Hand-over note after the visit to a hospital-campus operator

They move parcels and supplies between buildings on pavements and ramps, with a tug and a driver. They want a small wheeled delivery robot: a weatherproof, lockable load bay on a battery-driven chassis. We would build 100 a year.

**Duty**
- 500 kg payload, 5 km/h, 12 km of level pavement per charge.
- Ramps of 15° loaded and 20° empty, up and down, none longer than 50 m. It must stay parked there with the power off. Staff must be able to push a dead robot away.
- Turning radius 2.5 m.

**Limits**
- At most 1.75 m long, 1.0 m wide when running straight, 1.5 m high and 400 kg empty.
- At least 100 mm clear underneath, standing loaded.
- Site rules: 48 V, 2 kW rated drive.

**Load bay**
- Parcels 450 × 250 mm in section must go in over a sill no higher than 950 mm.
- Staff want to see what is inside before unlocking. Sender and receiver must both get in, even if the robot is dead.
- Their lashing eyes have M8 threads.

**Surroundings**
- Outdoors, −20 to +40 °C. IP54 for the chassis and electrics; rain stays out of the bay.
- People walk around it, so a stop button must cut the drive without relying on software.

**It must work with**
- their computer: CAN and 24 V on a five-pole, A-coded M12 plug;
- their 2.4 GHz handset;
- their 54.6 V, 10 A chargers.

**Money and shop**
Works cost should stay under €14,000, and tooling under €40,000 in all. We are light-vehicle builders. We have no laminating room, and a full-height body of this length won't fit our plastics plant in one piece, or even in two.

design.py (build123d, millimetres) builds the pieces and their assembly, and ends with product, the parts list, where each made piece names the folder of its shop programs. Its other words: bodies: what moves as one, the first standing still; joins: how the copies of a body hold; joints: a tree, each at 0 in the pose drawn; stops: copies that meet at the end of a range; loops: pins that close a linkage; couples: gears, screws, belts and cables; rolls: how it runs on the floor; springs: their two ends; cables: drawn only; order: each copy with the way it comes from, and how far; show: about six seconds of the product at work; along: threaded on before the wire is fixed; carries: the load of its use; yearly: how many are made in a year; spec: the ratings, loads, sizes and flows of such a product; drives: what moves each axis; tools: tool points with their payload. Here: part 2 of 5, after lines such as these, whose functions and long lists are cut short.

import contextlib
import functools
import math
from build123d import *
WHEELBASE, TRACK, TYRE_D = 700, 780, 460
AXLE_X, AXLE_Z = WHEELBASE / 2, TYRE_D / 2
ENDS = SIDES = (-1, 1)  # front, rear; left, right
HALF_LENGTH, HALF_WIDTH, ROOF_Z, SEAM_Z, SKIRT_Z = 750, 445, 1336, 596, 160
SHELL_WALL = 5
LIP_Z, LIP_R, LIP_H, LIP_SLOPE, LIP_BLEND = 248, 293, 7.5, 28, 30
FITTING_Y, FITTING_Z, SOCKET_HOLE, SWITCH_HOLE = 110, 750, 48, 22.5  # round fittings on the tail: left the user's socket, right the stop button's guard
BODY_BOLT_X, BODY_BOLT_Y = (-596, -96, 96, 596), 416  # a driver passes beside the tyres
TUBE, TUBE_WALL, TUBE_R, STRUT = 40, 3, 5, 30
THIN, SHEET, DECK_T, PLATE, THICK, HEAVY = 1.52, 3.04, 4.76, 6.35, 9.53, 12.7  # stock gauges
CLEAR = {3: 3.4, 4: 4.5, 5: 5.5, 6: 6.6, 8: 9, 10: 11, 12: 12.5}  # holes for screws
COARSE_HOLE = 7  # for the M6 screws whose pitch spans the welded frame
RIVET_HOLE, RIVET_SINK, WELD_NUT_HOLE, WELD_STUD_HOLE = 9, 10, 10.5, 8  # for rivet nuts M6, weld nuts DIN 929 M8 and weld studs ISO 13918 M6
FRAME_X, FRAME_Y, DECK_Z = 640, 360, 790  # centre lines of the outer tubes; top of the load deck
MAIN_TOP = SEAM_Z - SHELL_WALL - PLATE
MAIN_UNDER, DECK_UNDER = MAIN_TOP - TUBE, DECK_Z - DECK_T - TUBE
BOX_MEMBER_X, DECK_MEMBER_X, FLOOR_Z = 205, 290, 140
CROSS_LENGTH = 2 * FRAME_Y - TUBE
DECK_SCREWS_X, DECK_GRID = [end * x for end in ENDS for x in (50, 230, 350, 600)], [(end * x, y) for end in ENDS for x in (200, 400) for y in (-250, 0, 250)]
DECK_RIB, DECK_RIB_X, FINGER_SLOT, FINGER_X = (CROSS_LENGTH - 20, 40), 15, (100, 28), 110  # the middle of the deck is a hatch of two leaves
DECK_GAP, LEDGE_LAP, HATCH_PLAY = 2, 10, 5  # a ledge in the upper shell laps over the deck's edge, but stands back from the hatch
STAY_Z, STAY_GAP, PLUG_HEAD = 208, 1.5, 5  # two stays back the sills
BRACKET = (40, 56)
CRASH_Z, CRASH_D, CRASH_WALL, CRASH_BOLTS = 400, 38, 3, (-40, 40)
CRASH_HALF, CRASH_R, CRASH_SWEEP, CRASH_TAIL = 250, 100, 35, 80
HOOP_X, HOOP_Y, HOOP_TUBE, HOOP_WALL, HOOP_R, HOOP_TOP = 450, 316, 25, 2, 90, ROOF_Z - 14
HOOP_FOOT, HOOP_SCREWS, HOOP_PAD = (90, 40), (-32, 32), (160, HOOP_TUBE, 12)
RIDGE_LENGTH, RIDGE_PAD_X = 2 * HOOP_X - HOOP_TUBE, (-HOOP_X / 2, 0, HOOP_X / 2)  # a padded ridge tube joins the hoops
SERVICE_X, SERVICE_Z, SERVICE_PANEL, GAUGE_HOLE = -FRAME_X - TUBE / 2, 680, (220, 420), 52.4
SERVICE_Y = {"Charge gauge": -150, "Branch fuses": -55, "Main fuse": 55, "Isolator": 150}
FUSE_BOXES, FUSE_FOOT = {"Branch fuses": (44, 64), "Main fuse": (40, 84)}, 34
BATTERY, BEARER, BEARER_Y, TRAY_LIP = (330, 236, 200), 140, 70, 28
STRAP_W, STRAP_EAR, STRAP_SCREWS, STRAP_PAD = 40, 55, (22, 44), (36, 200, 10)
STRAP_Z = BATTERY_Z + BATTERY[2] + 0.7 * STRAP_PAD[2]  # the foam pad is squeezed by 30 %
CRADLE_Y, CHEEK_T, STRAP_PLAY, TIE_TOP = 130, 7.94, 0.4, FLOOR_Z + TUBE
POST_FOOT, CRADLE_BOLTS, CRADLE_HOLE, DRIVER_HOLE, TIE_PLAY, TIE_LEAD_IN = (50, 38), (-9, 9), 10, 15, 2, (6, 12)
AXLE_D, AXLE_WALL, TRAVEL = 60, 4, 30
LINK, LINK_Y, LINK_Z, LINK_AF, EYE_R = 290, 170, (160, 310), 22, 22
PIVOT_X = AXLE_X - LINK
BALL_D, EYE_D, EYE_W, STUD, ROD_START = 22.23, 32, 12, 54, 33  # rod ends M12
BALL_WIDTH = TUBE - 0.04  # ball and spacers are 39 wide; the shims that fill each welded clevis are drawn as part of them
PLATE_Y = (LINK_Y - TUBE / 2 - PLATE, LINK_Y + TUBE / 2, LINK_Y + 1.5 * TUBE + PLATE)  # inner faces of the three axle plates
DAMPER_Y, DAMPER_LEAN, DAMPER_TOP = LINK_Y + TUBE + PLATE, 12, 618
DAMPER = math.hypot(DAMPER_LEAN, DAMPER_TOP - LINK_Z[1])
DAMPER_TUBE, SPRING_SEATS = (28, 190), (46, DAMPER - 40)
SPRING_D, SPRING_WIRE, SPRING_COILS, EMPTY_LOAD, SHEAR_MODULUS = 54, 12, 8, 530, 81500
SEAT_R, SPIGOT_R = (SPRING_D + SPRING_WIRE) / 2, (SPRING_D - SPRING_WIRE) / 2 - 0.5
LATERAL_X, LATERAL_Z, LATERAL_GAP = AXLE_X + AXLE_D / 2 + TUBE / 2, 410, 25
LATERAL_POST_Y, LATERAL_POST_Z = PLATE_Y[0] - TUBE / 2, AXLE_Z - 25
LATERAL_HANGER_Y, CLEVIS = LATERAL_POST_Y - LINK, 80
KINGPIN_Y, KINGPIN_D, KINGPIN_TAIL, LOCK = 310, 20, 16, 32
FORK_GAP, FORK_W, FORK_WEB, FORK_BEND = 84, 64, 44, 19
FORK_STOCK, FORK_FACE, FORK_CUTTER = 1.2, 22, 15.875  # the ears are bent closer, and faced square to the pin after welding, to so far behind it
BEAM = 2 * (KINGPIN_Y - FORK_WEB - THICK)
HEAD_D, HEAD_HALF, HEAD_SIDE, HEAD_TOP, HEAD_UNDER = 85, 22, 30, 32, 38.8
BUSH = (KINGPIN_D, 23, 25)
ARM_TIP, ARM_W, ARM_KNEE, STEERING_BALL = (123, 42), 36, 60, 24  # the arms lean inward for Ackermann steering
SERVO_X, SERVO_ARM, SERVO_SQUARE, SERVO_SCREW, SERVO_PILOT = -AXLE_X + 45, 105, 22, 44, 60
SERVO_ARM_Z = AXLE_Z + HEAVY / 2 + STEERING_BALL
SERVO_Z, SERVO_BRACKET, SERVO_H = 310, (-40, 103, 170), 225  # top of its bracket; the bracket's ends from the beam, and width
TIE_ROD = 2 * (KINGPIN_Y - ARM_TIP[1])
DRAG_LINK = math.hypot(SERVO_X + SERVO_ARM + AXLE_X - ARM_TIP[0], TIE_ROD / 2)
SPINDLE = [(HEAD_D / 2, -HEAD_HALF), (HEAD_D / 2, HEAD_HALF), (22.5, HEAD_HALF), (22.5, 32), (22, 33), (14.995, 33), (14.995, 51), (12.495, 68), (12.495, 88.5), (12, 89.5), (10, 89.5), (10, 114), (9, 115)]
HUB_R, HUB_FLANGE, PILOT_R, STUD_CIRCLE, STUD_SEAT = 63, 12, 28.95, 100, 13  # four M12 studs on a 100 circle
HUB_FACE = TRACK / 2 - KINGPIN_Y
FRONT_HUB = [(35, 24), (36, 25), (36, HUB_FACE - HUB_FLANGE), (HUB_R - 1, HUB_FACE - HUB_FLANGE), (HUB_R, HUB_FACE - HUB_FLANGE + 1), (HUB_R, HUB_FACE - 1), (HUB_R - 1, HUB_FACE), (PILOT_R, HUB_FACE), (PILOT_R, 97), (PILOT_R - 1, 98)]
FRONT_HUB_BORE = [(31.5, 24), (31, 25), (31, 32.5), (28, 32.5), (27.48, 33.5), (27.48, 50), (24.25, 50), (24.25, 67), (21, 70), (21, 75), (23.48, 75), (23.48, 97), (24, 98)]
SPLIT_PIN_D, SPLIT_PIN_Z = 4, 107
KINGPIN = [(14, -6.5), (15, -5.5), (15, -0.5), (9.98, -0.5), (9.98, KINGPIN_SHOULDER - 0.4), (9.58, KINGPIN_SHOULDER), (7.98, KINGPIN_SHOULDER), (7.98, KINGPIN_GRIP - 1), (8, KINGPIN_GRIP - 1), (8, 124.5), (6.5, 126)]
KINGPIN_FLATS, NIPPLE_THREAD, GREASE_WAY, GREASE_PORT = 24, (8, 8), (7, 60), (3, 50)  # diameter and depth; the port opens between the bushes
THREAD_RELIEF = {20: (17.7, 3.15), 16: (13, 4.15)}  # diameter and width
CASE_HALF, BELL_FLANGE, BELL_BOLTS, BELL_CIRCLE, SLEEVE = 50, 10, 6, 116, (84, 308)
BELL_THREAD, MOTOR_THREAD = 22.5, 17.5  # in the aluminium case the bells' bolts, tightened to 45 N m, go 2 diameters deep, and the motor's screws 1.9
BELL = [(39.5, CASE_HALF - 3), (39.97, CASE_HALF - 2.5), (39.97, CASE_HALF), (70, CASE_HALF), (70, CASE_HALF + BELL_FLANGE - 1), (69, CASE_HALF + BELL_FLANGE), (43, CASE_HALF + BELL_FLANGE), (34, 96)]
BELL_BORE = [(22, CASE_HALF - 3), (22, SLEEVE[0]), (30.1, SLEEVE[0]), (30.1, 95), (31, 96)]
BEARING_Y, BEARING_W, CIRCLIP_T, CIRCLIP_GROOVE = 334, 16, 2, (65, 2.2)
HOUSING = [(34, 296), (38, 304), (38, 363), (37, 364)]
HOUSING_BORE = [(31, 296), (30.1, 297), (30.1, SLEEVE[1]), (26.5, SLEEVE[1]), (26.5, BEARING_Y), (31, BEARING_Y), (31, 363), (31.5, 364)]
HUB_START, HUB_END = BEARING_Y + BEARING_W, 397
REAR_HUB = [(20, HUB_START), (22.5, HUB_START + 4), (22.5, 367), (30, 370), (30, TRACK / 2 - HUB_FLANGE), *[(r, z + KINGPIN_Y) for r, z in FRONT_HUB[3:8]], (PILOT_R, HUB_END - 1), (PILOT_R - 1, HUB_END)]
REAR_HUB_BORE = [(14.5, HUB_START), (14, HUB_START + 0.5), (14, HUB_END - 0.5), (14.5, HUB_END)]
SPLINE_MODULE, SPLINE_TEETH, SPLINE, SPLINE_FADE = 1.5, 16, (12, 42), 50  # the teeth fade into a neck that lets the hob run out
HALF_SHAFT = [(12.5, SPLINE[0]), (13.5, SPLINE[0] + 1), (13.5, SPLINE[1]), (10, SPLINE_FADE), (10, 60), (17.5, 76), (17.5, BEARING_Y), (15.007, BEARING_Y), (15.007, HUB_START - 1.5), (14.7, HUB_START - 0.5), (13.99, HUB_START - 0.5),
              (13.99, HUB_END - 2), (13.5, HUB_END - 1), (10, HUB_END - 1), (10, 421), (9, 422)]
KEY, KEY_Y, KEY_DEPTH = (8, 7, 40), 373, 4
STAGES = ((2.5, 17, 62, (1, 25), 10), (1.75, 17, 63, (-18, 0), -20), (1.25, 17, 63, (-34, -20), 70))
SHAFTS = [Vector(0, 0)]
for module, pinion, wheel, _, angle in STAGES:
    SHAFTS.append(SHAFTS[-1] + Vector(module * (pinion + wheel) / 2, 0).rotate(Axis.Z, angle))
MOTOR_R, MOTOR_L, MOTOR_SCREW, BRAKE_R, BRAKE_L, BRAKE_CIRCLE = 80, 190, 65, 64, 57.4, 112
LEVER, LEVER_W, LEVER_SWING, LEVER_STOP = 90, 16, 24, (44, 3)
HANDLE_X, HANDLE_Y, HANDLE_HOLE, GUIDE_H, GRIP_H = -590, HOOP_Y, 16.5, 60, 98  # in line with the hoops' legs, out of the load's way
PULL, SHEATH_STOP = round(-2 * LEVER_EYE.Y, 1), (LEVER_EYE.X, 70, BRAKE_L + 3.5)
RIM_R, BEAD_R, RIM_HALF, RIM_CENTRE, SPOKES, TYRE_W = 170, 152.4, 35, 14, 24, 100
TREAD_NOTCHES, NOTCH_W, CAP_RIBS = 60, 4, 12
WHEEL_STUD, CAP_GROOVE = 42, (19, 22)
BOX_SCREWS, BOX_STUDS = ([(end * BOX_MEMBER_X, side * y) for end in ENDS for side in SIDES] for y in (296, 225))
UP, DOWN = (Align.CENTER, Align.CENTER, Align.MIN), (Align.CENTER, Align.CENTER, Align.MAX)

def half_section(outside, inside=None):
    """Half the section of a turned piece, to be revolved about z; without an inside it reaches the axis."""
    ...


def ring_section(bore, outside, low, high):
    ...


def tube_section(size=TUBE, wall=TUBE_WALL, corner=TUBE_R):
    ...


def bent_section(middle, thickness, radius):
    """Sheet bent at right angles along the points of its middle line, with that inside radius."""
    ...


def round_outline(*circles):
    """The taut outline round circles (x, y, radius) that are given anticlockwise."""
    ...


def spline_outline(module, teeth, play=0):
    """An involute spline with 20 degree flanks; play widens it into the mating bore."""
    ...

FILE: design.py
# ================================================================ frame: tubes lie along z from 0, plates on z = 0
def frame_tube(length, holes=(), d=None):
    """Square tube, with holes in its +x wall at those heights; without a diameter they take rivet nuts."""
    section = tube_section()
    with BuildPart() as tube:
        extrude(section, amount=length)
        if holes:
            with Locations([Location((TUBE / 2, 0, z), (0, 90, 0)) for z in holes]):
                if d:
                    Hole(d / 2, TUBE / 2)
                else:
                    CounterSinkHole(RIVET_HOLE / 2, RIVET_SINK / 2, TUBE / 2, 90)
    return tube.part


RAIL, FLOOR_TIE = 2 * FRAME_X + TUBE, 2 * (PLATE_Y[1] + PLATE)
TUBE_LENGTHS = {"Main rail": RAIL, "Deck rail": RAIL, "Cross member": CROSS_LENGTH, "Box member": CROSS_LENGTH, "Inner rail": 2 * BOX_MEMBER_X - TUBE, "Link post": MAIN_UNDER - TIE_TOP - HEAVY,
                "Floor tie": FLOOR_TIE, "Battery bearer": BEARER, "Deck post": DECK_UNDER - MAIN_TOP, "Lateral hanger": MAIN_UNDER - LATERAL_Z - LATERAL_GAP,
                "Lateral post": LATERAL_Z - LATERAL_GAP - LATERAL_POST_Z, "Crash hanger": MAIN_UNDER - CRASH_Z - CRASH_BOLTS[0] + TUBE / 2,
                "Sill stay": HALF_WIDTH + LIP_H - SHELL_WALL - STAY_GAP - PLUG_HEAD - PLATE_Y[1] - PLATE}
TUBE_HOLES = {"Deck rail": [RAIL / 2 + x for x in DECK_SCREWS_X], "Box member": sorted({CROSS_LENGTH / 2 + y for _, y in BOX_SCREWS}),
              "Crash hanger": [TUBE / 2 + z - CRASH_BOLTS[0] for z in CRASH_BOLTS], "Floor tie": [FLOOR_TIE / 2 + side * LINK_Y + y for side in SIDES for y in CRADLE_BOLTS]}
STRUT_LENGTH = (BOX_MEMBER_X - TUBE / 2) * math.sqrt(2)


def make_main_rail():
    return frame_tube(TUBE_LENGTHS["Main rail"])


def make_deck_rail():
    return frame_tube(TUBE_LENGTHS["Deck rail"], TUBE_HOLES["Deck rail"])


def make_cross_member():
    return frame_tube(TUBE_LENGTHS["Cross member"])


def make_box_member():
    return frame_tube(TUBE_LENGTHS["Box member"], TUBE_HOLES["Box member"])


def make_inner_rail():
    return frame_tube(TUBE_LENGTHS["Inner rail"])


def make_link_post():
    return frame_tube(TUBE_LENGTHS["Link post"])


def make_floor_tie():
    """The cradle's spine. Its bolts bear on the upper wall, and go in with their driver through the lower one."""
    blank = frame_tube(TUBE_LENGTHS["Floor tie"], TUBE_HOLES["Floor tie"], CRADLE_HOLE)
    with BuildPart() as tie:
        add(blank)
        with Locations([Location((-TUBE / 2, 0, z), (0, -90, 0)) for z in TUBE_HOLES["Floor tie"]]):
            Hole(DRIVER_HOLE / 2, TUBE / 2)
    return tie.part


def make_post_foot():
    """Closes a link post, and is tapped for the cradle's bolts."""
    with BuildPart() as foot:
        with BuildSketch():
            RectangleRounded(*POST_FOOT, 4)
        extrude(amount=HEAVY)
        with Locations([(0, y) for y in CRADLE_BOLTS]):
            Hole(4)
    return foot.part


def make_battery_bearer():
    return frame_tube(TUBE_LENGTHS["Battery bearer"])


def make_deck_post():
    return frame_tube(TUBE_LENGTHS["Deck post"])


def make_lateral_hanger():
    return frame_tube(TUBE_LENGTHS["Lateral hanger"])


def make_lateral_post():
    return frame_tube(TUBE_LENGTHS["Lateral post"])


def make_crash_hanger():
    return frame_tube(TUBE_LENGTHS["Crash hanger"], TUBE_HOLES["Crash hanger"], CLEAR[10])


def make_sill_stay():
    return frame_tube(TUBE_LENGTHS["Sill stay"])


def make_strut():
    """Braces a link post against the pull of the links; mitred 45 degrees at both ends."""
    section = tube_section(STRUT)
    with BuildPart() as strut:
        with BuildSketch(Plane.XY.offset(-STRUT)):
            add(section)
        extrude(amount=STRUT_LENGTH + 2 * STRUT)
        split(bisect_by=Plane((0, 0, 0), z_dir=(1, 0, 1)))
        split(bisect_by=Plane((0, 0, STRUT_LENGTH), z_dir=(1, 0, -1)))
    return strut.part


LINK_PIVOTS = [(end * PIVOT_X, z) for end in ENDS for z in LINK_Z]


def make_link_plate():
    """Two of these on a link post are the clevises of four links; a flared notch leads the cradle's floor tie up between the lower pivots."""
    half, edge, (flare, lead_in) = TUBE / 2 + TIE_PLAY, LINK_Z[0] - EYE_R, TIE_LEAD_IN
    notch = [(half + flare, edge), (half, edge + lead_in), (half, TIE_TOP + TIE_PLAY)]
    with BuildPart() as plate:
        with BuildSketch() as outline:
            with Locations((0, sum(LINK_Z) / 2)):
                RectangleRounded(2 * (PIVOT_X + EYE_R), LINK_Z[1] - LINK_Z[0] + 2 * EYE_R, EYE_R)
                with Locations([(end * (PIVOT_X + EYE_R), 0) for end in ENDS]):
                    Circle(42, mode=Mode.SUBTRACT)
            Polygon(*notch, *[(-x, z) for x, z in notch[::-1]], align=None, mode=Mode.SUBTRACT)
            fillet([v for v in outline.vertices() if abs(v.Y - notch[-1][1]) < 0.01], TUBE_R)
        extrude(amount=PLATE)
        with Locations(LINK_PIVOTS):
            Hole(CLEAR[12] / 2)
    return plate.part


def make_tower_plate():
    """Carries a damper's upper eye, at the origin, and hooks over the cross member."""
    near, foot = LATERAL_X - TUBE / 2 - AXLE_X + DAMPER_LEAN, MAIN_TOP - DAMPER_TOP
    with BuildPart() as plate:
        with BuildSketch():
            Polygon((0, -EYE_R), (near - 8, foot), (near + TUBE, foot), (near + TUBE, foot - TUBE + 8), (near + TUBE + 16, foot - TUBE + 8), (near + TUBE + 16, foot + 20), (near, EYE_R), (0, EYE_R), align=None)
            Circle(EYE_R)
        extrude(amount=PLATE)
        Hole(CLEAR[12] / 2)
    return plate.part


def make_clevis_plate():
    with BuildPart() as plate:
        with BuildSketch():
            Circle(TUBE / 2 - 2)
            Rectangle(TUBE - 4, CLEVIS, align=(Align.CENTER, Align.MIN))
        extrude(amount=PLATE)
        Hole(CLEAR[12] / 2)
    return plate.part


def make_body_bracket():
    """Stands out from the side of a main rail."""
    with BuildPart() as plate:
        with BuildSketch() as outline:
            with Locations((0, FRAME_Y + TUBE / 2 - BODY_BOLT_Y)):
                Rectangle(*BRACKET, align=(Align.CENTER, Align.MIN))
            fillet(outline.vertices().group_by(Axis.Y)[-1], 8)
        extrude(amount=PLATE)
        Hole(COARSE_HOLE / 2)
    return plate.part


TRAY = (BATTERY[0] + 4 * SHEET + 1, BATTERY[1] + 4 * SHEET + 1)


def tray(size, lip, thickness, radius):
    """A floor on z = 0 with four lips, and open corners."""
    flat, middle = [length - 2 * (thickness + radius) for length in size], thickness / 2
    sections = [bent_section([(middle - length / 2, lip), (middle - length / 2, middle), (length / 2 - middle, middle), (length / 2 - middle, lip)], thickness, radius) for length in size]
    with BuildPart() as pan:
        for plane, section, width in zip((Plane.XZ, Plane.YZ), sections, flat[::-1]):
            with BuildSketch(plane):
                add(section)
            extrude(amount=width / 2, both=True)
    return pan.part


def make_battery_tray():
    return tray(TRAY, TRAY_LIP, SHEET, SHEET)


CHEEK_THREADS = [(0, STRAP_Z + z) for z in STRAP_SCREWS]


def make_cradle_cheek():
    """Stands on the floor tie beside the battery, and takes the strap."""
    with BuildPart() as cheek:
        with BuildSketch() as outline:
            with Locations((0, TIE_TOP)):
                Rectangle(STRAP_W, STRAP_Z + STRAP_EAR - TIE_TOP, align=(Align.CENTER, Align.MIN))
            fillet(outline.vertices().group_by(Axis.Y)[-1], 8)
        extrude(amount=CHEEK_T)
        with Locations(CHEEK_THREADS):
            Hole(3)
    return cheek.part


def make_battery_strap():
    half = CRADLE_Y - STRAP_PLAY - SHEET / 2
    section = bent_section([(-half, STRAP_EAR), (-half, SHEET / 2), (half, SHEET / 2), (half, STRAP_EAR)], SHEET, SHEET)
    with BuildPart() as strap:
        with BuildSketch(Plane.YZ):
            add(section)
        extrude(amount=STRAP_W / 2, both=True)
        with Locations([Location((0, 0, z), (90, 0, 0)) for z in STRAP_SCREWS]):
            Hole(CLEAR[6] / 2)
    return strap.part


def pad(size):
    with BuildPart() as piece:
        with BuildSketch():
            RectangleRounded(*size[:2], 4)
        extrude(amount=size[2])
    return piece.part


def make_strap_pad():
    return pad(STRAP_PAD)


def make_hoop_pad():
    return pad(HOOP_PAD)


DECK_SCREWS = [(x, side * FRAME_Y) for x in DECK_SCREWS_X for side in SIDES]
HOOP_HOLES = [(end * HOOP_X + x, side * HOOP_Y) for end in ENDS for side in SIDES for x in HOOP_SCREWS]
DECK_SPANS = {"Front deck": (-RAIL / 2, -DECK_MEMBER_X), "Deck": (0, DECK_MEMBER_X), "Rear deck": (DECK_MEMBER_X, RAIL / 2)}


def on_plate(name, places):
    low, high = DECK_SPANS[name]
    return [(x, y) for x, y in places if low < x < high]


def deck_plate(name):
    """A plate of the load deck; weld nuts under it take the cargo's lashings and the hoops."""
    low, high = DECK_SPANS[name]
    with BuildPart() as plate:
        with BuildSketch(), Locations(((low + high) / 2, 0)):
            RectangleRounded(high - low - DECK_GAP, 2 * FRAME_Y + TUBE, 10)
        extrude(amount=DECK_T)
        for d, places in ((COARSE_HOLE, DECK_SCREWS), (WELD_NUT_HOLE, DECK_GRID + HOOP_HOLES)):
            with Locations(on_plate(name, places)):
                Hole(d / 2)
    return plate.part


def make_front_deck():
    """It also carries the brake's release handle."""
    blank = deck_plate("Front deck")
    with BuildPart() as plate:
        add(blank)
        with Locations((HANDLE_X, HANDLE_Y)):
            Hole(HANDLE_HOLE / 2)
    return plate.part


FUSE_SCREWS = [(end * FUSE_FOOT, SERVICE_Y[name]) for name in FUSE_BOXES for end in ENDS]


def make_service_panel():
    """Welded to the two front cross members; its x is upward, and its units stand on y."""
    with BuildPart() as panel:
        with BuildSketch():
            with Locations(((MAIN_UNDER + DECK_UNDER + TUBE) / 2 - SERVICE_Z, 0)):
                RectangleRounded(*SERVICE_PANEL, 10)
            for name, y in SERVICE_Y.items():
                with Locations((0, y)):
                    if name in FUSE_BOXES:
                        RectangleRounded(*[size + 1 for size in FUSE_BOXES[name]], 4, mode=Mode.SUBTRACT)
                    else:
                        Circle((SWITCH_HOLE if name == "Isolator" else GAUGE_HOLE) / 2, mode=Mode.SUBTRACT)
        extrude(amount=SHEET)
        with Locations(FUSE_SCREWS):
            Hole(2)
    return panel.part


def make_deck():
    """A leaf of the hatch over the electrical box: 9 kg on four screws. It lifts out past the ledge, and passes through the door."""
    blank = deck_plate("Deck")
    with BuildPart() as leaf:
        add(blank)
        with BuildSketch(), Locations((FINGER_X, 0)):
            SlotOverall(*FINGER_SLOT, rotation=90)
        extrude(amount=DECK_T, mode=Mode.SUBTRACT)
    return leaf.part


def make_deck_rib():
    """Welded on edge under the free side of a leaf."""
    with BuildPart() as rib:
        with BuildSketch() as outline:
            Rectangle(*DECK_RIB, align=(Align.CENTER, Align.MAX))
            chamfer(outline.vertices().group_by(Axis.Y)[0], DECK_RIB[1] / 2)
        extrude(amount=PLATE)
    return rib.part


def make_rear_deck():
    return deck_plate("Rear deck")


def make_crash_bar():
    """Lies along y; its ends sweep back toward -x."""
    with BuildPart() as bar:
        with BuildLine() as path:
            Line((0, -CRASH_HALF), (0, CRASH_HALF))
            for side in SIDES:
                bend = JernArc((0, side * CRASH_HALF), (0, side), CRASH_R, side * CRASH_SWEEP)
                tail = Line(bend @ 1, bend @ 1 + (bend % 1) * CRASH_TAIL)
        with BuildSketch(Plane(tail @ 1, z_dir=tail % 1)):
            Circle(CRASH_D / 2)
            Circle(CRASH_D / 2 - CRASH_WALL, mode=Mode.SUBTRACT)
        sweep(path=path.wire())
    return bar.part


def crash_flange(thickness, d):
    with BuildPart() as plate:
        with BuildSketch():
            RectangleRounded(TUBE, CRASH_BOLTS[1] - CRASH_BOLTS[0] + 36, 8)
        extrude(amount=thickness)
        with Locations([(0, z) for z in CRASH_BOLTS]):
            Hole(d / 2)
    return plate.part


def make_crash_plate():
    return crash_flange(PLATE, CLEAR[10])


def make_crash_block():
    return crash_flange(HEAVY, 10)


HOOP_H = HOOP_TOP - HOOP_TUBE / 2 - DECK_Z - PLATE


def make_hoop():
    """Stands on the deck and props the roof."""
    section = tube_section(HOOP_TUBE, HOOP_WALL, 2 * HOOP_WALL)
    with BuildPart() as hoop:
        with BuildLine(Plane.YZ) as path:
            FilletPolyline((-HOOP_Y, 0), (-HOOP_Y, HOOP_H), (HOOP_Y, HOOP_H), (HOOP_Y, 0), radius=HOOP_R)
        with BuildSketch(), Locations((0, -HOOP_Y)):
            add(section)
        sweep(path=path.wire())
    return hoop.part


def make_ridge_tube():
    """Welded between the hoops, it keeps the crown in the polyethylene roof, so that rain runs off."""
    section = tube_section(HOOP_TUBE, HOOP_WALL, 2 * HOOP_WALL)
    with BuildPart() as ridge:
        extrude(section, amount=RIDGE_LENGTH)
    return ridge.part


def make_hoop_foot():
    with BuildPart() as foot:
        with BuildSketch():
            RectangleRounded(*HOOP_FOOT, 8)
        extrude(amount=PLATE)
        with Locations([(x, 0) for x in HOOP_SCREWS]):
            Hole(CLEAR[8] / 2)
        Hole(4)  # vents the hoop
    return foot.part

PLUG_RIBS = (3, 6, 9, 12)  # depths of the plugs' ribs; they are 0.5 oversize, and drawn as bent into the tube


def make_tube_plug():
    bore = TUBE - 2 * TUBE_WALL
    with BuildPart() as plug:
        with BuildSketch():
            RectangleRounded(TUBE, TUBE, TUBE_R)
        extrude(amount=PLUG_HEAD)
        fillet(plug.edges().group_by(Axis.Z)[-1], 2)
        with BuildSketch():
            RectangleRounded(bore - 2.4, bore - 2.4, 1)
        extrude(amount=-PLUG_RIBS[-1] - 1)
        with BuildSketch(*[Plane.XY.offset(-depth) for depth in PLUG_RIBS]):
            RectangleRounded(bore + 0.06, bore + 0.06, TUBE_R - TUBE_WALL)
        extrude(amount=0.9)
        Box(bore - 5.6, bore - 5.6, TUBE, align=DOWN, mode=Mode.SUBTRACT)
    return plug.part


def make_bar_plug():
    rib, stem, end = CRASH_D / 2 - CRASH_WALL + 0.08, CRASH_D / 2 - CRASH_WALL - 1.2, -PLUG_RIBS[-1] - 1
    ribs = [point for depth in PLUG_RIBS[::-1] for point in ((stem, -depth), (rib, -depth), (rib, 0.9 - depth), (stem, 0.9 - depth))]
    return turned([(stem, end), *ribs, (stem, 0), (CRASH_D / 2, 0), (CRASH_D / 2, PLUG_HEAD - 2), (CRASH_D / 2 - 2, PLUG_HEAD), (0, PLUG_HEAD)], [(stem - 1.6, end), (stem - 1.6, 0), (0, 0)])


# ================================================================ axles and suspension
AXLE_EYES = [(0, z - AXLE_Z) for z in LINK_Z]
COLLAR_R, TUBE_HOLE = 42, AXLE_D + 0.3


def axle_plate(circles, eyes):
    outline = round_outline(*circles)
    with BuildPart() as plate:
        extrude(outline, amount=PLATE, dir=(0, 0, 1))
        Hole(TUBE_HOLE / 2)
        with Locations(eyes):
            Hole(CLEAR[12] / 2)
    return plate.part


def make_axle_plate():
    """Slips over an axle tube; a pair of them takes an upper and a lower link."""
    return axle_plate([(*AXLE_EYES[0], EYE_R), (0, 0, COLLAR_R), (*AXLE_EYES[1], EYE_R), (0, 0, COLLAR_R)], AXLE_EYES)


def make_post_plate():
    """The axle plate that also backs the lateral rod's post."""
    reach = LATERAL_X - AXLE_X + TUBE / 2 - 2
    return axle_plate([(*AXLE_EYES[0], EYE_R), (reach, LATERAL_POST_Z - AXLE_Z + 2, 10), (reach, AXLE_EYES[1][1], 10), (*AXLE_EYES[1], EYE_R), (0, 0, COLLAR_R)], AXLE_EYES)


def make_damper_plate():
    return axle_plate([(0, 0, COLLAR_R), (*AXLE_EYES[1], EYE_R)], AXLE_EYES[1:])


def axle_tube(length):
    with BuildPart() as tube:
        Cylinder(AXLE_D / 2, length, align=UP)
        Hole(AXLE_D / 2 - AXLE_WALL)
    return tube.part


def make_front_beam():
    return axle_tube(BEAM)


def make_axle_tube():
    return axle_tube(SLEEVE[1] - SLEEVE[0])


ROD_THREAD = 26


def hexagon_rod(centres):
    """Hexagon bar between two rod ends that stand so far apart, tapped M12 at both ends."""
    length = centres - 2 * ROD_START
    with BuildPart() as rod:
        with BuildSketch():
            RegularPolygon(LINK_AF / 2, 6, major_radius=False)
        extrude(amount=length)
        with Locations(Location((0, 0, 0), (180, 0, 0)), Location((0, 0, length))):
            Cylinder(6, ROD_THREAD, align=DOWN, mode=Mode.SUBTRACT)
            Cylinder(5.1, ROD_THREAD + 3.5, align=DOWN, mode=Mode.SUBTRACT)
    return rod.part


def make_link_rod():
    return hexagon_rod(LINK)


def make_tie_rod():
    return hexagon_rod(TIE_ROD)


def make_drag_link():
    return hexagon_rod(DRAG_LINK)


def eye(shank, length):
    """A spherical eye round y, on a shank along +z."""
    with BuildPart() as body:
        Cylinder(EYE_D / 2, EYE_W, rotation=(90, 0, 0))
        chamfer(body.edges().filter_by(GeomType.CIRCLE), 1.5)
        with Locations((0, 0, EYE_D / 2 - 3)):
            Cylinder(shank / 2, length - EYE_D / 2 + 3, align=UP)
        Sphere(BALL_D / 2 + 0.03, rotation=(90, 0, 0), mode=Mode.SUBTRACT)
    return body.part


def make_rod_end():
    return eye(12, STUD)


def make_eye_ball(width=BALL_WIDTH):
    """The ball of a rod end or damper eye, bored for M12 along z; the chamfered collars of its two spacers lead it into the clevis."""
    collar = [(7.9, width / 2 - 4), (10.5, width / 2 - 2), (10.5, width / 2 - 1), (9.5, width / 2)]
    spacers = half_section([*[(r, -z) for r, z in collar[::-1]], *collar])
    with BuildPart() as ball:
        Sphere(BALL_D / 2)
        revolve(spacers, Axis.Z)
        Hole(6.02)
    return ball.part


def make_steering_ball():
    """Short spacers keep the rods' pull close to the arms."""
    return make_eye_ball(STEERING_BALL)


def make_damper_body():
    low, high = DAMPER_TUBE
    lower_eye, seat = eye(16, low), SPRING_SEATS[0]
    section = half_section([(14, low), (17, low + 3), (17, seat - 6), (SEAT_R, seat - 6), (SEAT_R, seat), (SPIGOT_R, seat), (SPIGOT_R, seat + 6), (17, seat + 6), (17, high - 2), (15, high)],
                           [(0, low), (0, low + 6), (14, low + 6), (14, high - 10), (6.05, high - 10), (6.05, high)])
    with BuildPart() as body:
        add(lower_eye)
        revolve(section, Axis.Z)
    return body.part


def make_damper_rod():
    """Rod, piston, spring seat and bump rubber; the piston tops out and the rubber lands after TRAVEL."""
    piston, rubber, seat = DAMPER_TUBE[1] - 10 - TRAVEL, DAMPER_TUBE[1] + TRAVEL, SPRING_SEATS[1]
    upper_eye = eye(16, DAMPER - seat)
    section = half_section([(13.95, piston - 12), (13.95, piston), (6, piston), (6, rubber), (12, rubber), (16, seat - 6), (SPIGOT_R, seat - 6), (SPIGOT_R, seat), (SEAT_R, seat), (SEAT_R, seat + 4), (8, seat + 7)])
    with BuildPart() as rod:
        with Locations(Location((0, 0, DAMPER), (180, 0, 0))):
            add(upper_eye)
        revolve(section, Axis.Z)
    return rod.part


def make_coil_spring():
    with BuildPart() as spring:
        Cylinder((SPRING_D + SPRING_WIRE) / 2, SPRING_SEATS[1] - SPRING_SEATS[0], align=UP)
        Hole((SPRING_D - SPRING_WIRE) / 2)
    return spring.part


# ================================================================ steering
def make_fork():
    """A U round the kingpin, which stands on z; its web lies toward -y."""
    web, ear = -FORK_WEB - THICK / 2, (FORK_GAP + THICK) / 2 - FORK_STOCK
    section = bent_section([(FORK_W / 2, ear), (web, ear), (web, -ear), (FORK_W / 2, -ear)], THICK, FORK_BEND)
    with BuildPart() as fork:
        with BuildSketch(Plane.YZ):
            add(section)
        extrude(amount=FORK_W, both=True)
        with BuildSketch():
            Circle(FORK_W / 2)
            Rectangle(FORK_W, 2 * FORK_WEB, align=(Align.CENTER, Align.MAX))
        extrude(amount=FORK_GAP, both=True, mode=Mode.INTERSECT)
        with BuildSketch(Plane.YZ), Locations((-FORK_FACE - FORK_CUTTER / 2, 0)):
            RectangleRounded(2 * FORK_W, FORK_GAP, FORK_CUTTER / 2, align=(Align.MIN, Align.CENTER))
        extrude(amount=FORK_W, both=True, mode=Mode.SUBTRACT)
        Hole(KINGPIN_TAIL / 2)
        Cylinder(KINGPIN_D / 2, FORK_GAP, align=UP, mode=Mode.SUBTRACT)
    return fork.part


def relief_section(size, shoulder):
    d, width = THREAD_RELIEF[size]
    return ring_section(d, size, shoulder, shoulder + width)


def make_knuckle():
    """Spindle along z and head in one piece; the kingpin runs along y."""
    section, relief = half_section(SPINDLE), relief_section(20, SPINDLE[-3][1])
    with BuildPart() as knuckle:
        revolve(section, Axis.Z)
        revolve(relief, Axis.Z, mode=Mode.SUBTRACT)
        with Locations((0, (HEAD_TOP - HEAD_UNDER) / 2, 0)):
            Box(2 * HEAD_SIDE, HEAD_TOP + HEAD_UNDER, 3 * SPINDLE[-1][1], mode=Mode.INTERSECT)
        with Locations(Rot(90, 0, 0)):
            Hole(BUSH[1] / 2)
        with Locations(Location((0, 0, SPLIT_PIN_Z), (90, 0, 0))):
            Hole(SPLIT_PIN_D / 2)
    return knuckle.part


def make_kingpin():
    """A spanner holds it by its flats; grease goes down its middle, and out past the bushes and the thrust bearing."""
    section, relief = half_section(KINGPIN), relief_section(KINGPIN_TAIL, KINGPIN[-3][1])
    with BuildPart() as pin:
        revolve(section, Axis.Z)
        revolve(relief, Axis.Z, mode=Mode.SUBTRACT)
        Box(FORK_W, KINGPIN_FLATS, 3 * KINGPIN[-1][1], mode=Mode.INTERSECT)
        with Locations(Location((0, 0, KINGPIN[0][1]), (180, 0, 0))):
            for d, depth in (NIPPLE_THREAD, GREASE_WAY):
                Cylinder(d / 2, depth, align=DOWN, mode=Mode.SUBTRACT)
        with Locations(Location((0, 0, GREASE_PORT[1]), (0, 90, 0))):
            Cylinder(GREASE_PORT[0] / 2, KINGPIN_D, align=UP, mode=Mode.SUBTRACT)
    return pin.part


def make_steering_arm():
    """Leaves the knuckle straight, to pass the fork at full lock, and then leans inward; the fork stops it 2.5 degrees later."""
    with BuildPart() as arm:
        with BuildSketch():
            with Locations((HEAD_SIDE, 0)):
                Rectangle(ARM_KNEE - HEAD_SIDE, ARM_W, align=(Align.MIN, Align.CENTER))
            SlotArc(Edge.make_line((ARM_KNEE, 0), ARM_TIP), ARM_W)
        extrude(amount=HEAVY)
        with Locations(ARM_TIP):
            Hole(CLEAR[12] / 2)
    return arm.part


def make_servo_arm():
    outline = round_outline((0, 0, 27), (SERVO_ARM, 0, ARM_W / 2))
    with BuildPart() as arm:
        extrude(outline, amount=HEAVY, dir=(0, 0, 1))
        Box(SERVO_SQUARE, SERVO_SQUARE, 3 * HEAVY, mode=Mode.SUBTRACT)
        with Locations((SERVO_ARM, 0)):
            Hole(CLEAR[12] / 2)
    return arm.part


SERVO_HOLES = [(SERVO_X + AXLE_X + x * SERVO_SCREW, y * SERVO_SCREW) for x in ENDS for y in SIDES]
SERVO_LEG, SERVO_BEND = (8, 50, 40), 8  # a leg's lower edge above the beam's axis, its rear corner, and its upright part under the top


def make_servo_bracket():
    """A bridge that saddles the beam, whose axis is y."""
    front, rear, width = SERVO_BRACKET
    top, leg = SERVO_Z - AXLE_Z, (width - PLATE) / 2
    low, corner, upright = SERVO_LEG
    section = bent_section([(-leg, low), (-leg, top - PLATE / 2), (leg, top - PLATE / 2), (leg, low)], PLATE, SERVO_BEND)
    with BuildPart() as bracket:
        with BuildSketch(Plane.YZ.offset(front)):
            add(section)
        extrude(amount=rear - front)
        with BuildSketch(Plane.XZ):
            Polygon((corner, low), (rear, low), (rear, top - upright), align=None)
            Circle(AXLE_D / 2)
        extrude(amount=width, both=True, mode=Mode.SUBTRACT)
        with Locations((SERVO_X + AXLE_X, 0, top)):
            Hole(SERVO_PILOT / 2 + 0.2, 2 * PLATE)
        with Locations([(x, y, top) for x, y in SERVO_HOLES]):
            Hole(CLEAR[8] / 2, 2 * PLATE)
    return bracket.part


SERVO_SHOULDER = SERVO_ARM_Z + HEAVY - SERVO_Z
SERVO_PLUGS = {"power": (0, 16), "data": (0, -16)}


def make_servo_case():
    """Flange, planetary gearbox, motor and drive electronics in line; the flange lies on z = 0."""
    section = half_section([(SERVO_PILOT / 2, -5), (SERVO_PILOT / 2, 0), (45, 0), (45, 112), (41, 118)], [(16.05, -5), (16.05, 40), (0, 40), (0, 118)])
    with BuildPart() as case:
        with BuildSketch():
            RectangleRounded(110, 110, 11)
            Circle(20, mode=Mode.SUBTRACT)
            with GridLocations(2 * SERVO_SCREW, 2 * SERVO_SCREW, 2, 2):
                Circle(CLEAR[8] / 2, mode=Mode.SUBTRACT)
        extrude(amount=12)
        revolve(section, Axis.Z)
        with BuildSketch(Plane.XY.offset(118)) as motor:
            Rectangle(62, 62)
            chamfer(motor.vertices(), 7)
        extrude(amount=SERVO_H - 130)
        with Locations([(*at, SERVO_H) for at in SERVO_PLUGS.values()]):
            Cylinder(7.5, 12, align=DOWN)
    return case.part


def make_servo_output():
    end = SERVO_SHOULDER - HEAVY + 0.5
    with BuildPart() as shaft:
        with Locations((0, 0, SERVO_SHOULDER)):
            Cylinder(16, 39.9 - SERVO_SHOULDER, align=UP)
            Box(SERVO_SQUARE - 0.04, SERVO_SQUARE - 0.04, SERVO_SHOULDER - end, align=DOWN)
        with Locations((0, 0, end)):
            Cylinder(4, 20, align=UP, mode=Mode.SUBTRACT)
    return shaft.part


def hub(outside, inside, face):
    section = half_section(outside, inside)
    with BuildPart() as part:
        revolve(section, Axis.Z)
        with Locations((0, 0, face)), PolarLocations(STUD_CIRCLE / 2, 4):
            Hole(STUD_SEAT / 2, HUB_FLANGE)
    return part.part


def make_front_hub():
    return hub(FRONT_HUB, FRONT_HUB_BORE, HUB_FACE)


# ================================================================ rear axle: z runs outward from its middle
HUB_KEYWAY = REAR_HUB_BORE[1][0] + 3.3


def make_rear_hub():
    blank = hub(REAR_HUB, REAR_HUB_BORE, TRACK / 2)
    with BuildPart() as part:
        add(blank)
        Box(2 * HUB_KEYWAY, KEY[0], 3 * HUB_END, mode=Mode.SUBTRACT)
    return part.part


def make_axle_bell():
    section = half_section(BELL, BELL_BORE)
    with BuildPart() as bell:
        revolve(section, Axis.Z)
        with PolarLocations(BELL_CIRCLE / 2, BELL_BOLTS, 30):
            Hole(CLEAR[10] / 2, 2 * SLEEVE[0])
    return bell.part


def make_bearing_housing():
    section, groove = half_section(HOUSING, HOUSING_BORE), ring_section(60, CIRCLIP_GROOVE[0], HUB_START, HUB_START + CIRCLIP_GROOVE[1])
    with BuildPart() as housing:
        revolve(section, Axis.Z)
        revolve(groove, Axis.Z, mode=Mode.SUBTRACT)
    return housing.part


KEY_SEAT = REAR_HUB_BORE[1][0] - KEY_DEPTH


def make_half_shaft():
    section, relief, spline = half_section(HALF_SHAFT), relief_section(20, HALF_SHAFT[-3][1]), spline_outline(SPLINE_MODULE, SPLINE_TEETH)
    with BuildPart() as shaft:
        revolve(section, Axis.Z)
        revolve(relief, Axis.Z, mode=Mode.SUBTRACT)
        with BuildSketch():
            Circle(20)
            add(spline, mode=Mode.SUBTRACT)
        extrude(amount=SPLINE_FADE, mode=Mode.SUBTRACT)
        for way in ENDS:
            with BuildSketch(Plane.YZ.offset(way * KEY_SEAT)), Locations((0, KEY_Y)):
                SlotOverall(KEY[2], KEY[0], rotation=90)
            extrude(amount=way * KEY[1], mode=Mode.SUBTRACT)
    return shaft.part


def make_hub_key():
    with BuildPart() as key:
        with BuildSketch(Plane.YZ):
            SlotOverall(KEY[2], KEY[0], rotation=90)
        extrude(amount=KEY[1])
    return key.part


# The bought reducer: x to the rear, y up and z toward the motor, on the left.
CASE_RADII, CASE_WALL, JOURNALS = (88, 66, 50, 42), 6, (24, 12.5, 10, 14)
CASE_BOLTS = [(-45, 82), (60, 86), (-93, 0), (-62, -70), (75, -73), (165, -62), (222, 5), (140, 84)]
MOTOR_HOLES = [(SHAFTS[3].X + x * MOTOR_SCREW, SHAFTS[3].Y + y * MOTOR_SCREW) for x in ENDS for y in SIDES]


def make_gear_case():
    """Split case with its joint flange, bolt bosses, axle faces, motor flange, breather and drain plug; it is thick behind its tapped holes."""
    outline = lambda grow: round_outline(*[(SHAFTS[k].X, SHAFTS[k].Y, CASE_RADII[k] + grow) for k in (0, 2, 3)])
    body, rib, room, half = outline(0), outline(5), outline(-CASE_WALL), CASE_HALF - 4
    rings = [ring_section(92, 140, side * (CASE_HALF - BELL_THREAD - 1.5), side * half) for side in SIDES]
    with BuildPart() as case:
        extrude(body, amount=half, both=True)
        chamfer([e for e in case.edges() if abs(e.center().Z) > half - 1], 5)
        extrude(rib, amount=6, both=True)
        with Locations(CASE_BOLTS):
            Cylinder(8, 36)
            Cylinder(5.5, 48)
        Cylinder(70, 2 * CASE_HALF)
        with BuildSketch(Plane.XY.offset(CASE_HALF)), Locations(SHAFTS[3]):
            RectangleRounded(2 * MOTOR_SCREW + 20, 2 * MOTOR_SCREW + 20, 10)
        extrude(amount=-12)
        for at, way in (((100, 75, -22), -90), ((0, -CASE_RADII[0] + 4, -22), 90)):
            with Locations(Location(at, (way, 0, 0))):
                Cylinder(9, 22 if way < 0 else 10, align=UP)
        extrude(room, amount=36, both=True, mode=Mode.SUBTRACT)
        for ring in rings:
            revolve(ring, Axis.Z)
        with Locations([(x, y, CASE_HALF) for x, y in MOTOR_HOLES]):
            Cylinder(9, MOTOR_THREAD + 2.5, align=DOWN)
        Cylinder(JOURNALS[0] + 0.03, 3 * CASE_HALF, mode=Mode.SUBTRACT)
        for shaft, radius in zip(SHAFTS[1:3], JOURNALS[1:3]):
            with Locations(shaft):
                Cylinder(radius + 0.03, 2 * (half - 2), mode=Mode.SUBTRACT)
        with Locations(SHAFTS[3]):
            Cylinder(JOURNALS[3] + 0.03, CASE_HALF, align=UP, mode=Mode.SUBTRACT)
        for turn in (0, 180):
            with Locations(Rot(turn, 0, 0) * Pos(0, 0, CASE_HALF)):
                Cylinder(40, 3.5, align=DOWN, mode=Mode.SUBTRACT)
                with PolarLocations(BELL_CIRCLE / 2, BELL_BOLTS, 30):
                    Cylinder(5, BELL_THREAD, align=DOWN, mode=Mode.SUBTRACT)
        with Locations([(x, y, CASE_HALF) for x, y in MOTOR_HOLES]):
            Cylinder(4, MOTOR_THREAD, align=DOWN, mode=Mode.SUBTRACT)
        with Locations((SHAFTS[3].X, SHAFTS[3].Y, CASE_HALF)):
            Cylinder(40, 3.5, align=DOWN, mode=Mode.SUBTRACT)
    return case.part


def gear_section(stage, wheel, bore=0):
    """A gear of the reducer, drawn to its pitch circle."""
    module, *teeth, (low, high), _ = STAGES[stage]
    return ring_section(bore, module * teeth[wheel] - 0.4, -high, -low)


def make_differential():
    """Ring gear and cage, with the cross pin and its two bevel pinions."""
    cage = half_section([(JOURNALS[0], -46), (JOURNALS[0], -35.9), (41, -35.9), (41, 28), (33, 35.9), (JOURNALS[0], 35.9), (JOURNALS[0], 46)], [(18.03, -46), (18.03, -26.05), (33, -26.05), (33, 26.05), (18.03, 26.05), (18.03, 46)])
    ring = gear_section(0, 1, 70)
    with BuildPart() as differential:
        revolve(cage, Axis.Z)
        revolve(ring, Axis.Z)
        for turn in (90, -90):
            with Locations(Rot(turn, 0, 0)):
                Cylinder(6, 38, align=UP)
                with Locations((0, 0, 20)):
                    Cone(11, 17, 9, align=UP)
    return differential.part


def make_side_gear():
    section, spline = half_section([(19, 11), (28, 17), (28, 26), (18, 26), (18, SPLINE[1])]), spline_outline(SPLINE_MODULE, SPLINE_TEETH, 0.1)
    with BuildPart() as gear:
        revolve(section, Axis.Z)
        extrude(spline, amount=CASE_HALF, dir=(0, 0, 1), mode=Mode.SUBTRACT)
    return gear.part


def layshaft(k):
    pinion, wheel = gear_section(k - 1, 0), gear_section(k, 1)
    with BuildPart() as shaft:
        Cylinder(JOURNALS[k], 2 * (CASE_HALF - 6.05))
        revolve(pinion, Axis.Z)
        revolve(wheel, Axis.Z)
    return shaft.part


def make_slow_layshaft():
    return layshaft(1)


def make_fast_layshaft():
    return layshaft(2)


def make_input_pinion():
    pinion, spline = gear_section(2, 0), spline_outline(1, 16, 0.1)
    with BuildPart() as shaft:
        revolve(pinion, Axis.Z)
        with Locations((0, 0, 34)):
            Cylinder(JOURNALS[3], 12, align=UP)
        with Locations((0, 0, 34.5)):
            Cylinder(JOURNALS[3] + 2, 1.45, align=UP)
        with BuildSketch(Plane.XY.offset(CASE_HALF)):
            add(spline)
        extrude(amount=-16, mode=Mode.SUBTRACT)
    return shaft.part


MOTOR_PORTS = {"U": (0, MOTOR_R + 34, 45), "V": (0, MOTOR_R + 34, 68), "W": (0, MOTOR_R + 34, 91), "sensors": (0, MOTOR_R + 34, 112)}


def make_motor_stator():
    """Flange on z = 0, finned frame, wound stator, terminal box, and a tail shield that houses the encoder."""
    section = half_section([(39.97, -3), (39.97, 0), (MOTOR_R - 8, 0), (MOTOR_R - 8, 150), (MOTOR_R - 2, 150), (MOTOR_R - 2, MOTOR_L - 8), (MOTOR_R - 10, MOTOR_L)],
                           [(12.53, -3), (12.53, 16), (60, 16), (60, 36), (40.6, 36), (40.6, 128), (60, 128), (60, 150), (12.53, 150), (12.53, MOTOR_L)])
    with BuildPart() as stator:
        revolve(section, Axis.Z)
        with BuildSketch():
            RectangleRounded(2 * MOTOR_SCREW + 20, 2 * MOTOR_SCREW + 20, 10)
            Circle(MOTOR_R - 10, mode=Mode.SUBTRACT)
            with GridLocations(2 * MOTOR_SCREW, 2 * MOTOR_SCREW, 2, 2):
                Circle(CLEAR[8] / 2, mode=Mode.SUBTRACT)
        extrude(amount=10)
        with BuildSketch(Plane.XY.offset(22)), PolarLocations(MOTOR_R - 5, 36):
            Rectangle(10, 3)
        extrude(amount=128)
        with Locations((0, MOTOR_R + 6, 78)):
            Box(56, 32, 96)
        with Locations([Location(at, (-90, 0, 0)) for at in MOTOR_PORTS.values()]):
            Cylinder(8, 12, align=DOWN)
        with Locations((0, 0, MOTOR_L)), PolarLocations(BRAKE_CIRCLE / 2, 3, 30):
            Cylinder(3, 16, align=DOWN, mode=Mode.SUBTRACT)
    return stator.part


def make_motor_rotor():
    section, spline = half_section([(12.5, -3), (12.5, 16.05), (16, 16.05), (16, 36), (40, 36), (40, 128), (16, 128), (16, 149.95), (12.5, 149.95), (12.5, MOTOR_L)]), spline_outline(1, 16)
    with BuildPart() as rotor:
        revolve(section, Axis.Z)
        with BuildSketch(Plane.XY.offset(-3)):
            add(spline)
        extrude(amount=-12)
        with BuildSketch(Plane.XY.offset(MOTOR_L)):
            add(spline)
        extrude(amount=28)
    return rotor.part


BRAKE_PORT = (0, BRAKE_R + 10, 38)


def make_brake_body():
    """Friction flange, armature and coil body; springs close it, the coil opens it. Two pins stop its release lever, and an arm the cable's sheath."""
    beside = math.degrees(math.asin((LEVER_W / 2 + LEVER_STOP[1]) / LEVER_STOP[0]))
    section = half_section([(BRAKE_R, 0), (BRAKE_R, 17.5), (BRAKE_R - 1, 18), (BRAKE_R, 18.5), (BRAKE_R, BRAKE_L - 2), (BRAKE_R - 2, BRAKE_L)], [(19, 0), (19, 8), (50, 8), (50, 17.1), (19, 17.1), (19, 32), (0, 32), (0, BRAKE_L)])
    with BuildPart() as body:
        revolve(section, Axis.Z)
        with BuildSketch(Plane.XY.offset(BRAKE_L - 2)):
            SlotArc(Edge.make_line((BRAKE_R / 2, BRAKE_R / 2), SHEATH_STOP[:2]), LEVER_W)
        extrude(amount=-5)
        with Locations(Location(SHEATH_STOP, (90, 0, 0))):
            Cylinder(7, 12)
            Hole(2.6, 12)
        with PolarLocations(BRAKE_CIRCLE / 2, 3, 30):
            Hole(CLEAR[6] / 2, 2 * BRAKE_L)
        with Locations(Location(BRAKE_PORT, (-90, 0, 0))):
            Cylinder(6, 12, align=DOWN)
        with Locations((0, 0, BRAKE_L)):
            Cylinder(10.03, 14.05, align=DOWN, mode=Mode.SUBTRACT)
            with Locations([Vector(LEVER_STOP[0], 0).rotate(Axis.Z, way * (LEVER_SWING / 2 + beside)) for way in ENDS]):
                Cylinder(LEVER_STOP[1], 7, align=UP)
    return body.part


def make_brake_lever():
    """Lifted, its ramp draws the armature off, so that a dead robot can be pushed; let go, the brake's springs drive it back. A switch tells the board."""
    with BuildPart() as lever:
        with BuildSketch(Plane.XY.offset(1)):
            Circle(18)
            SlotArc(Edge.make_line((0, 0), (LEVER, 0)), LEVER_W)
        extrude(amount=5)
        with Locations((0, 0, 1)):
            Cylinder(10, 15, align=DOWN)
    return lever.part


def make_release_guide():
    """A tube on a threaded neck, with the deck's face on z = 0; the cable's sheath ends in it."""
    return turned([(5, -30), (5, -15), (8, -15), (8, 0), (12, 0), (12, 3), (8, 3), (8, GUIDE_H)], [(2.6, -30), (2.6, 0), (5.05, 0), (5.05, GUIDE_H - 5), (4.05, GUIDE_H - 5), (4.05, GUIDE_H)])


HANDLE_TAIL = GUIDE_H - 5 - PULL - 10


def make_release_handle():
    """A T grip on a rod that the cable draws back; it has no catch."""
    section = half_section([(5, HANDLE_TAIL), (5, HANDLE_TAIL + 10), (4, HANDLE_TAIL + 10), (4, GUIDE_H), (7, GUIDE_H), (5, GRIP_H)])
    with BuildPart() as handle:
        with Locations(Location((0, 0, GRIP_H), (0, 90, 0))):
            Cylinder(8, 90)
        fillet(handle.edges().filter_by(GeomType.CIRCLE), 4)
        revolve(section, Axis.Z)
    return handle.part


def make_brake_disc():
    section, spline = half_section([(17, 4), (17, 8.05), (48, 8.05), (48, 17.05), (17, 17.05), (17, 26)]), spline_outline(1, 16, 0.1)
    with BuildPart() as disc:
        revolve(section, Axis.Z)
        extrude(spline, amount=BRAKE_L, dir=(0, 0, 1), mode=Mode.SUBTRACT)
    return disc.part


# ================================================================ wheels: z runs outward from the hub's face
def make_rim():
    """Drop-centre barrel with a stepped lip, and thin spokes that dip toward the hub."""
    lip = RIM_HALF + 9
    barrel = half_section([(RIM_R, -lip), (RIM_R, -RIM_HALF - 3), (RIM_R - 3, -RIM_HALF), (BEAD_R, -RIM_HALF), (BEAD_R, -18), (142, -12), (142, 8), (BEAD_R, 16), (BEAD_R, RIM_HALF), (RIM_R - 3, RIM_HALF), (RIM_R, RIM_HALF + 3), (RIM_R, lip)],
                          [(RIM_R - 6, -lip), (148, -RIM_HALF - 4), (148, -20), (137, -14), (137, 11), (144, 18), (145, 28), (149, 29), (150, RIM_HALF + 3), (158, RIM_HALF + 5), (RIM_R - 8, lip - 1), (RIM_R - 5, lip)])
    centre = half_section([(58, 0), (63, 6), (63, RIM_CENTRE - 2), (61, RIM_CENTRE), (36, RIM_CENTRE), (34, 26)], [(PILOT_R + 1, 0), (PILOT_R + 0.05, 1), (PILOT_R + 0.05, 26)])
    groove = ring_section(2 * PILOT_R, 2 * PILOT_R + 1.2, *CAP_GROOVE)
    with BuildPart() as spoke:
        with BuildSketch(Plane.XZ):
            with BuildLine():
                Polyline((33, 25), (33, 6), (64, 6), (112, 20), (146, 15), (146, 27))
                crest = ThreePointArc((146, 27), (116, 35), (82, 28))
                TangentArc(crest @ 1, (33, 25), tangent=crest % 1)
            make_face()
        extrude(amount=5, both=True)
        with BuildSketch():
            Polygon((30, -2), (70, -3), (116, -4.5), (148, -2.5), (148, 2.5), (116, 4.5), (70, 3), (30, 2), align=None)
        extrude(amount=lip, mode=Mode.INTERSECT)
    with BuildPart() as rim:
        revolve(barrel, Axis.Z)
        revolve(centre, Axis.Z)
        revolve(groove, Axis.Z, mode=Mode.SUBTRACT)
        with PolarLocations(0, SPOKES):
            add(spoke.part)
        with Locations((0, 0, RIM_CENTRE)), PolarLocations(STUD_CIRCLE / 2, 4):
            Cylinder(13.5, lip, align=UP, mode=Mode.SUBTRACT)
            Hole(6.5, RIM_CENTRE)
        with Locations(Rot(0, 0, 180 / SPOKES) * Location((143, 0, 17), (0, -50, 0))):
            Cylinder(3.5, 24, align=UP)  # valve
    return rim.part


def make_tyre():
    crown, half = TYRE_D / 2, TYRE_W / 2
    with BuildPart() as notches:
        with BuildSketch(Plane.XZ):
            Polygon((crown - 22, half), (crown - 15, half - 10), (crown - 7, half - 22), (crown + 1, half - 28), (crown + 1, half), align=None)
            mirror(about=Plane.XZ)
        extrude(amount=NOTCH_W / 2, both=True)
    with BuildPart() as tyre:
        with BuildSketch(Plane.XZ):
            with BuildLine():
                for side in SIDES:
                    Polyline((BEAD_R, side * (RIM_HALF - 9)), (BEAD_R, side * RIM_HALF), (RIM_R - 3, side * RIM_HALF), (RIM_R, side * (RIM_HALF + 3)), (RIM_R + 1, side * (half - 6)))
                    ThreePointArc((RIM_R + 1, side * (half - 6)), (crown - 34, side * half), (crown - 12, side * (half - 9)))
                    ThreePointArc((crown - 12, side * (half - 9)), (crown - 4, side * (half - 21)), (crown, side * 12))
                    Polyline((crown, side * 12), (crown - 4, side * 11), (crown - 4, side * 8), (crown, side * 7), (crown, 0))
                    Polyline((BEAD_R, side * (RIM_HALF - 9)), (RIM_R, side * (RIM_HALF - 6)), (crown - 42, side * (half - 8)), (crown - 22, side * (half - 13)), (crown - 12, side * 16), (crown - 12, 0))
            make_face()
        revolve(axis=Axis.Z)
        with PolarLocations(0, TREAD_NOTCHES, 180 / TREAD_NOTCHES):
            add(notches.part, mode=Mode.SUBTRACT)
    return tyre.part


def make_centre_cap():
    """Its skirt has a barb that snaps into the rim's groove."""
    low, high = CAP_GROOVE
    barb = [(PILOT_R - 0.4, low), (PILOT_R + 0.45, high - 0.6), (PILOT_R + 0.45, high - 0.3), (PILOT_R, high)]
    section = half_section([*barb, (PILOT_R, 26), (32, 26), (32, 29), (28, 32), (23, 47), (21, 49), (0, 50)], [(PILOT_R - 1.5, low), (PILOT_R - 1.5, 28), (21, 46), (0, 47.5)])
    with BuildPart() as rib:
        with BuildSketch(Plane.XZ):
            Polygon((28, 30), (30.5, 30), (24, 45), (23, 45), align=None)
        extrude(amount=1, both=True)
    with BuildPart() as cap:
        revolve(section, Axis.Z)
        with PolarLocations(0, CAP_RIBS, 180 / CAP_RIBS):
            add(rib.part)
    return cap.part


def turned(outside, inside=None):
    section = half_section(outside, inside)
    with BuildPart() as piece:
        revolve(section, Axis.Z)
    return piece.part


def make_grease_cap():
    return turned([(23.55, 93), (23.55, 98), (25, 98), (25, 99), (20.5, 103), (20, 116), (18, 118), (0, 118)], [(22.5, 93), (22.5, 99), (19.5, 102.5), (19, 115.5), (17.5, 117), (0, 117)])


def make_wheel_stud():
    return turned([(9, -4), (9, 0), (STUD_SEAT / 2, 0), (STUD_SEAT / 2, HUB_FLANGE - 1), (6, HUB_FLANGE - 1), (6, WHEEL_STUD - 1), (5, WHEEL_STUD)])


# ================================================================ bearings and seals
TAPERS = {"32006": (30, 55, 17, 13), "32005": (25, 47, 15, 11.5)}  # bore, outside, width in all, width of the cup


def taper_race(size, z):
    """Radius of the cup's raceway; the cup's back lies on z = 0."""
    bore, outside, _, _ = TAPERS[size]
    return outside / 2 - 0.22 * (outside - bore) + z * math.tan(math.radians(15))

def taper_cup(size):
    _, outside, _, cup = TAPERS[size]
    return turned([(outside / 2 - 0.6, 0), (outside / 2, 0.6), (outside / 2, cup)], [(taper_race(size, 0), 0), (taper_race(size, cup), cup)])


def taper_cone(size):
    """The inner ring with the envelope of its rollers."""
    bore, _, width, cup = TAPERS[size]
    return turned([(bore / 2 + 2, 0.5), (bore / 2 + 2, 1.5), (taper_race(size, 1.5) - 0.03, 1.5), (taper_race(size, cup) - 0.03, cup), (bore / 2 + 6.5, cup + 1.5), (bore / 2 + 6.5, width)], [(bore / 2, 0.5), (bore / 2, width - 0.6), (bore / 2 + 0.6, width)])


def make_inner_cup():
    return taper_cup("32006")


def make_inner_cone():
    return taper_cone("32006")


def make_outer_cup():
    return taper_cup("32005")


def make_outer_cone():
    return taper_cone("32005")


def make_axle_bearing_outer():
    return turned([(30.4, 0), (31, 0.6), (31, BEARING_W - 0.6), (30.4, BEARING_W)], [(26, 0), (26, 1), (20.03, 1), (20.03, 5), (22.03, 8), (20.03, 11), (20.03, BEARING_W - 1), (26, BEARING_W - 1), (26, BEARING_W)])


def make_axle_bearing_inner():
    return turned([(20, 0), (20, 5), (22, 8), (20, 11), (20, BEARING_W)], [(15.6, 0), (15, 0.6), (15, BEARING_W - 0.6), (15.6, BEARING_W)])


def make_hub_seal():
    """45 x 62 x 8, with its air side on z = 0."""
    return turned([(30.4, 0), (31, 0.8), (31, 7.2), (30.4, 8), (28.6, 8), (28.6, 2.2), (24.9, 2.2), (25.2, 7.4)], [(24.2, 0), (22.5, 0.6), (24.1, 2.2), (22.5, 5.8), (24.3, 7.4)])


def make_circlip():
    section = ring_section(55, CIRCLIP_GROOVE[0], 0, CIRCLIP_T)
    with BuildPart() as clip:
        revolve(section, Axis.Z, revolution_arc=320)
        with PolarLocations(29.3, 2, 6, 308, endpoint=True):
            Hole(1.25)
    return clip.part


def sleeve(bore, outside, length):
    with BuildPart() as ring:
        Cylinder(outside / 2, length, align=UP)
        Hole(bore / 2)
    return ring.part


def make_kingpin_bush():
    return sleeve(*BUSH)


def make_thrust_race():
    """Housing washer and caged balls of a 51104."""
    return turned([(17.5, 0), (17.5, 2.9), (16.5, 2.9), (16.5, 7.07)], [(10.5, 0), (10.5, 2.9), (11, 2.9), (11, 7.07)])


def make_thrust_washer():
    return sleeve(KINGPIN_D, 35, 2.9)


def make_kingpin_seal():
    """Stretched over the thrust bearing's housing washer; its lip presses on the fork's ear."""
    lip = FORK_GAP / 2 - HEAD_TOP + 0.3
    return turned([(21, 0), (21, 5), (19.6, 6), (21.5, lip)], [(17.05, 0), (17.05, 2.9), (18, 3.5), (18, 6.5), (20.5, lip)])


def make_grease_nipple():
    body, section = hexagon(9, 3), half_section([(3.4, -5.5), (4, -4.9), (4, 0), (3, 0), (3, 3), (2.45, 4.4), (2.45, 5.8), (3.25, 6.8), (3.25, 7.9), (1.6, 10.5)])
    with BuildPart() as nipple:
        add(body)
        revolve(section, Axis.Z)
    return nipple.part


# ================================================================ screws and nuts: a screw's shank points to -z
ACROSS_FLATS = {3: 5.5, 4: 7, 5: 8, 6: 10, 8: 13, 10: 16, 12: 18, 16: 24, 20: 30}


def hexagon(across_flats, height, bore=0):
    corner, bevel = across_flats / math.sqrt(3), min(0.06 * across_flats, height / 4)
    section = half_section([(across_flats / 2 - 0.05, 0), (corner + 0.1, bevel), (corner + 0.1, height - bevel), (across_flats / 2 - 0.05, height)], [(bore / 2, 0), (bore / 2, height)])
    with BuildPart() as part:
        with BuildSketch():
            RegularPolygon(across_flats / 2, 6, major_radius=False)
        extrude(amount=height)
        revolve(section, Axis.Z, mode=Mode.INTERSECT)
    return part.part


def screw(standard, d, length):
    shank = [(d / 2 - 0.6, -length), (d / 2, 0.6 - length)]
    if standard in ("ISO4014", "ISO4017"):
        head, body = hexagon(ACROSS_FLATS[d], {6: 4, 8: 5.3, 10: 6.4, 12: 7.5}[d]), half_section([*shank, (d / 2, 0)])
        with BuildPart() as bolt:
            add(head)
            revolve(body, Axis.Z)
        return bolt.part
    head, key = {"ISO4762": ([(d / 2, 0), (ACROSS_FLATS[d] / 2, 0), (ACROSS_FLATS[d] / 2, 0.9 * d), (0.45 * ACROSS_FLATS[d], d)], {3: 2.5, 4: 3, 5: 4, 6: 5, 8: 6}[d]),
                 "ISO7380": ([(d / 2, 0), ({3: 2.85, 4: 3.8, 5: 4.75, 6: 5.25, 8: 7}[d], 0), (0.84 * d, 0.22 * d), (0.45 * d, 0.55 * d)], {3: 2, 4: 2.5, 5: 3, 6: 4, 8: 5}[d]),
                 "ISO10642": ([(d / 2, -0.62 * d), (1.12 * d, 0)], {3: 2, 4: 2.5, 5: 3, 6: 4, 8: 5}[d])}[standard]
    section = half_section(shank + head)
    with BuildPart() as part:
        revolve(section, Axis.Z)
        with BuildSketch(Plane.XY.offset(head[-1][1])):
            RegularPolygon(key / 2, 6, major_radius=False)
        extrude(amount=-0.4 * d, mode=Mode.SUBTRACT)
    return part.part
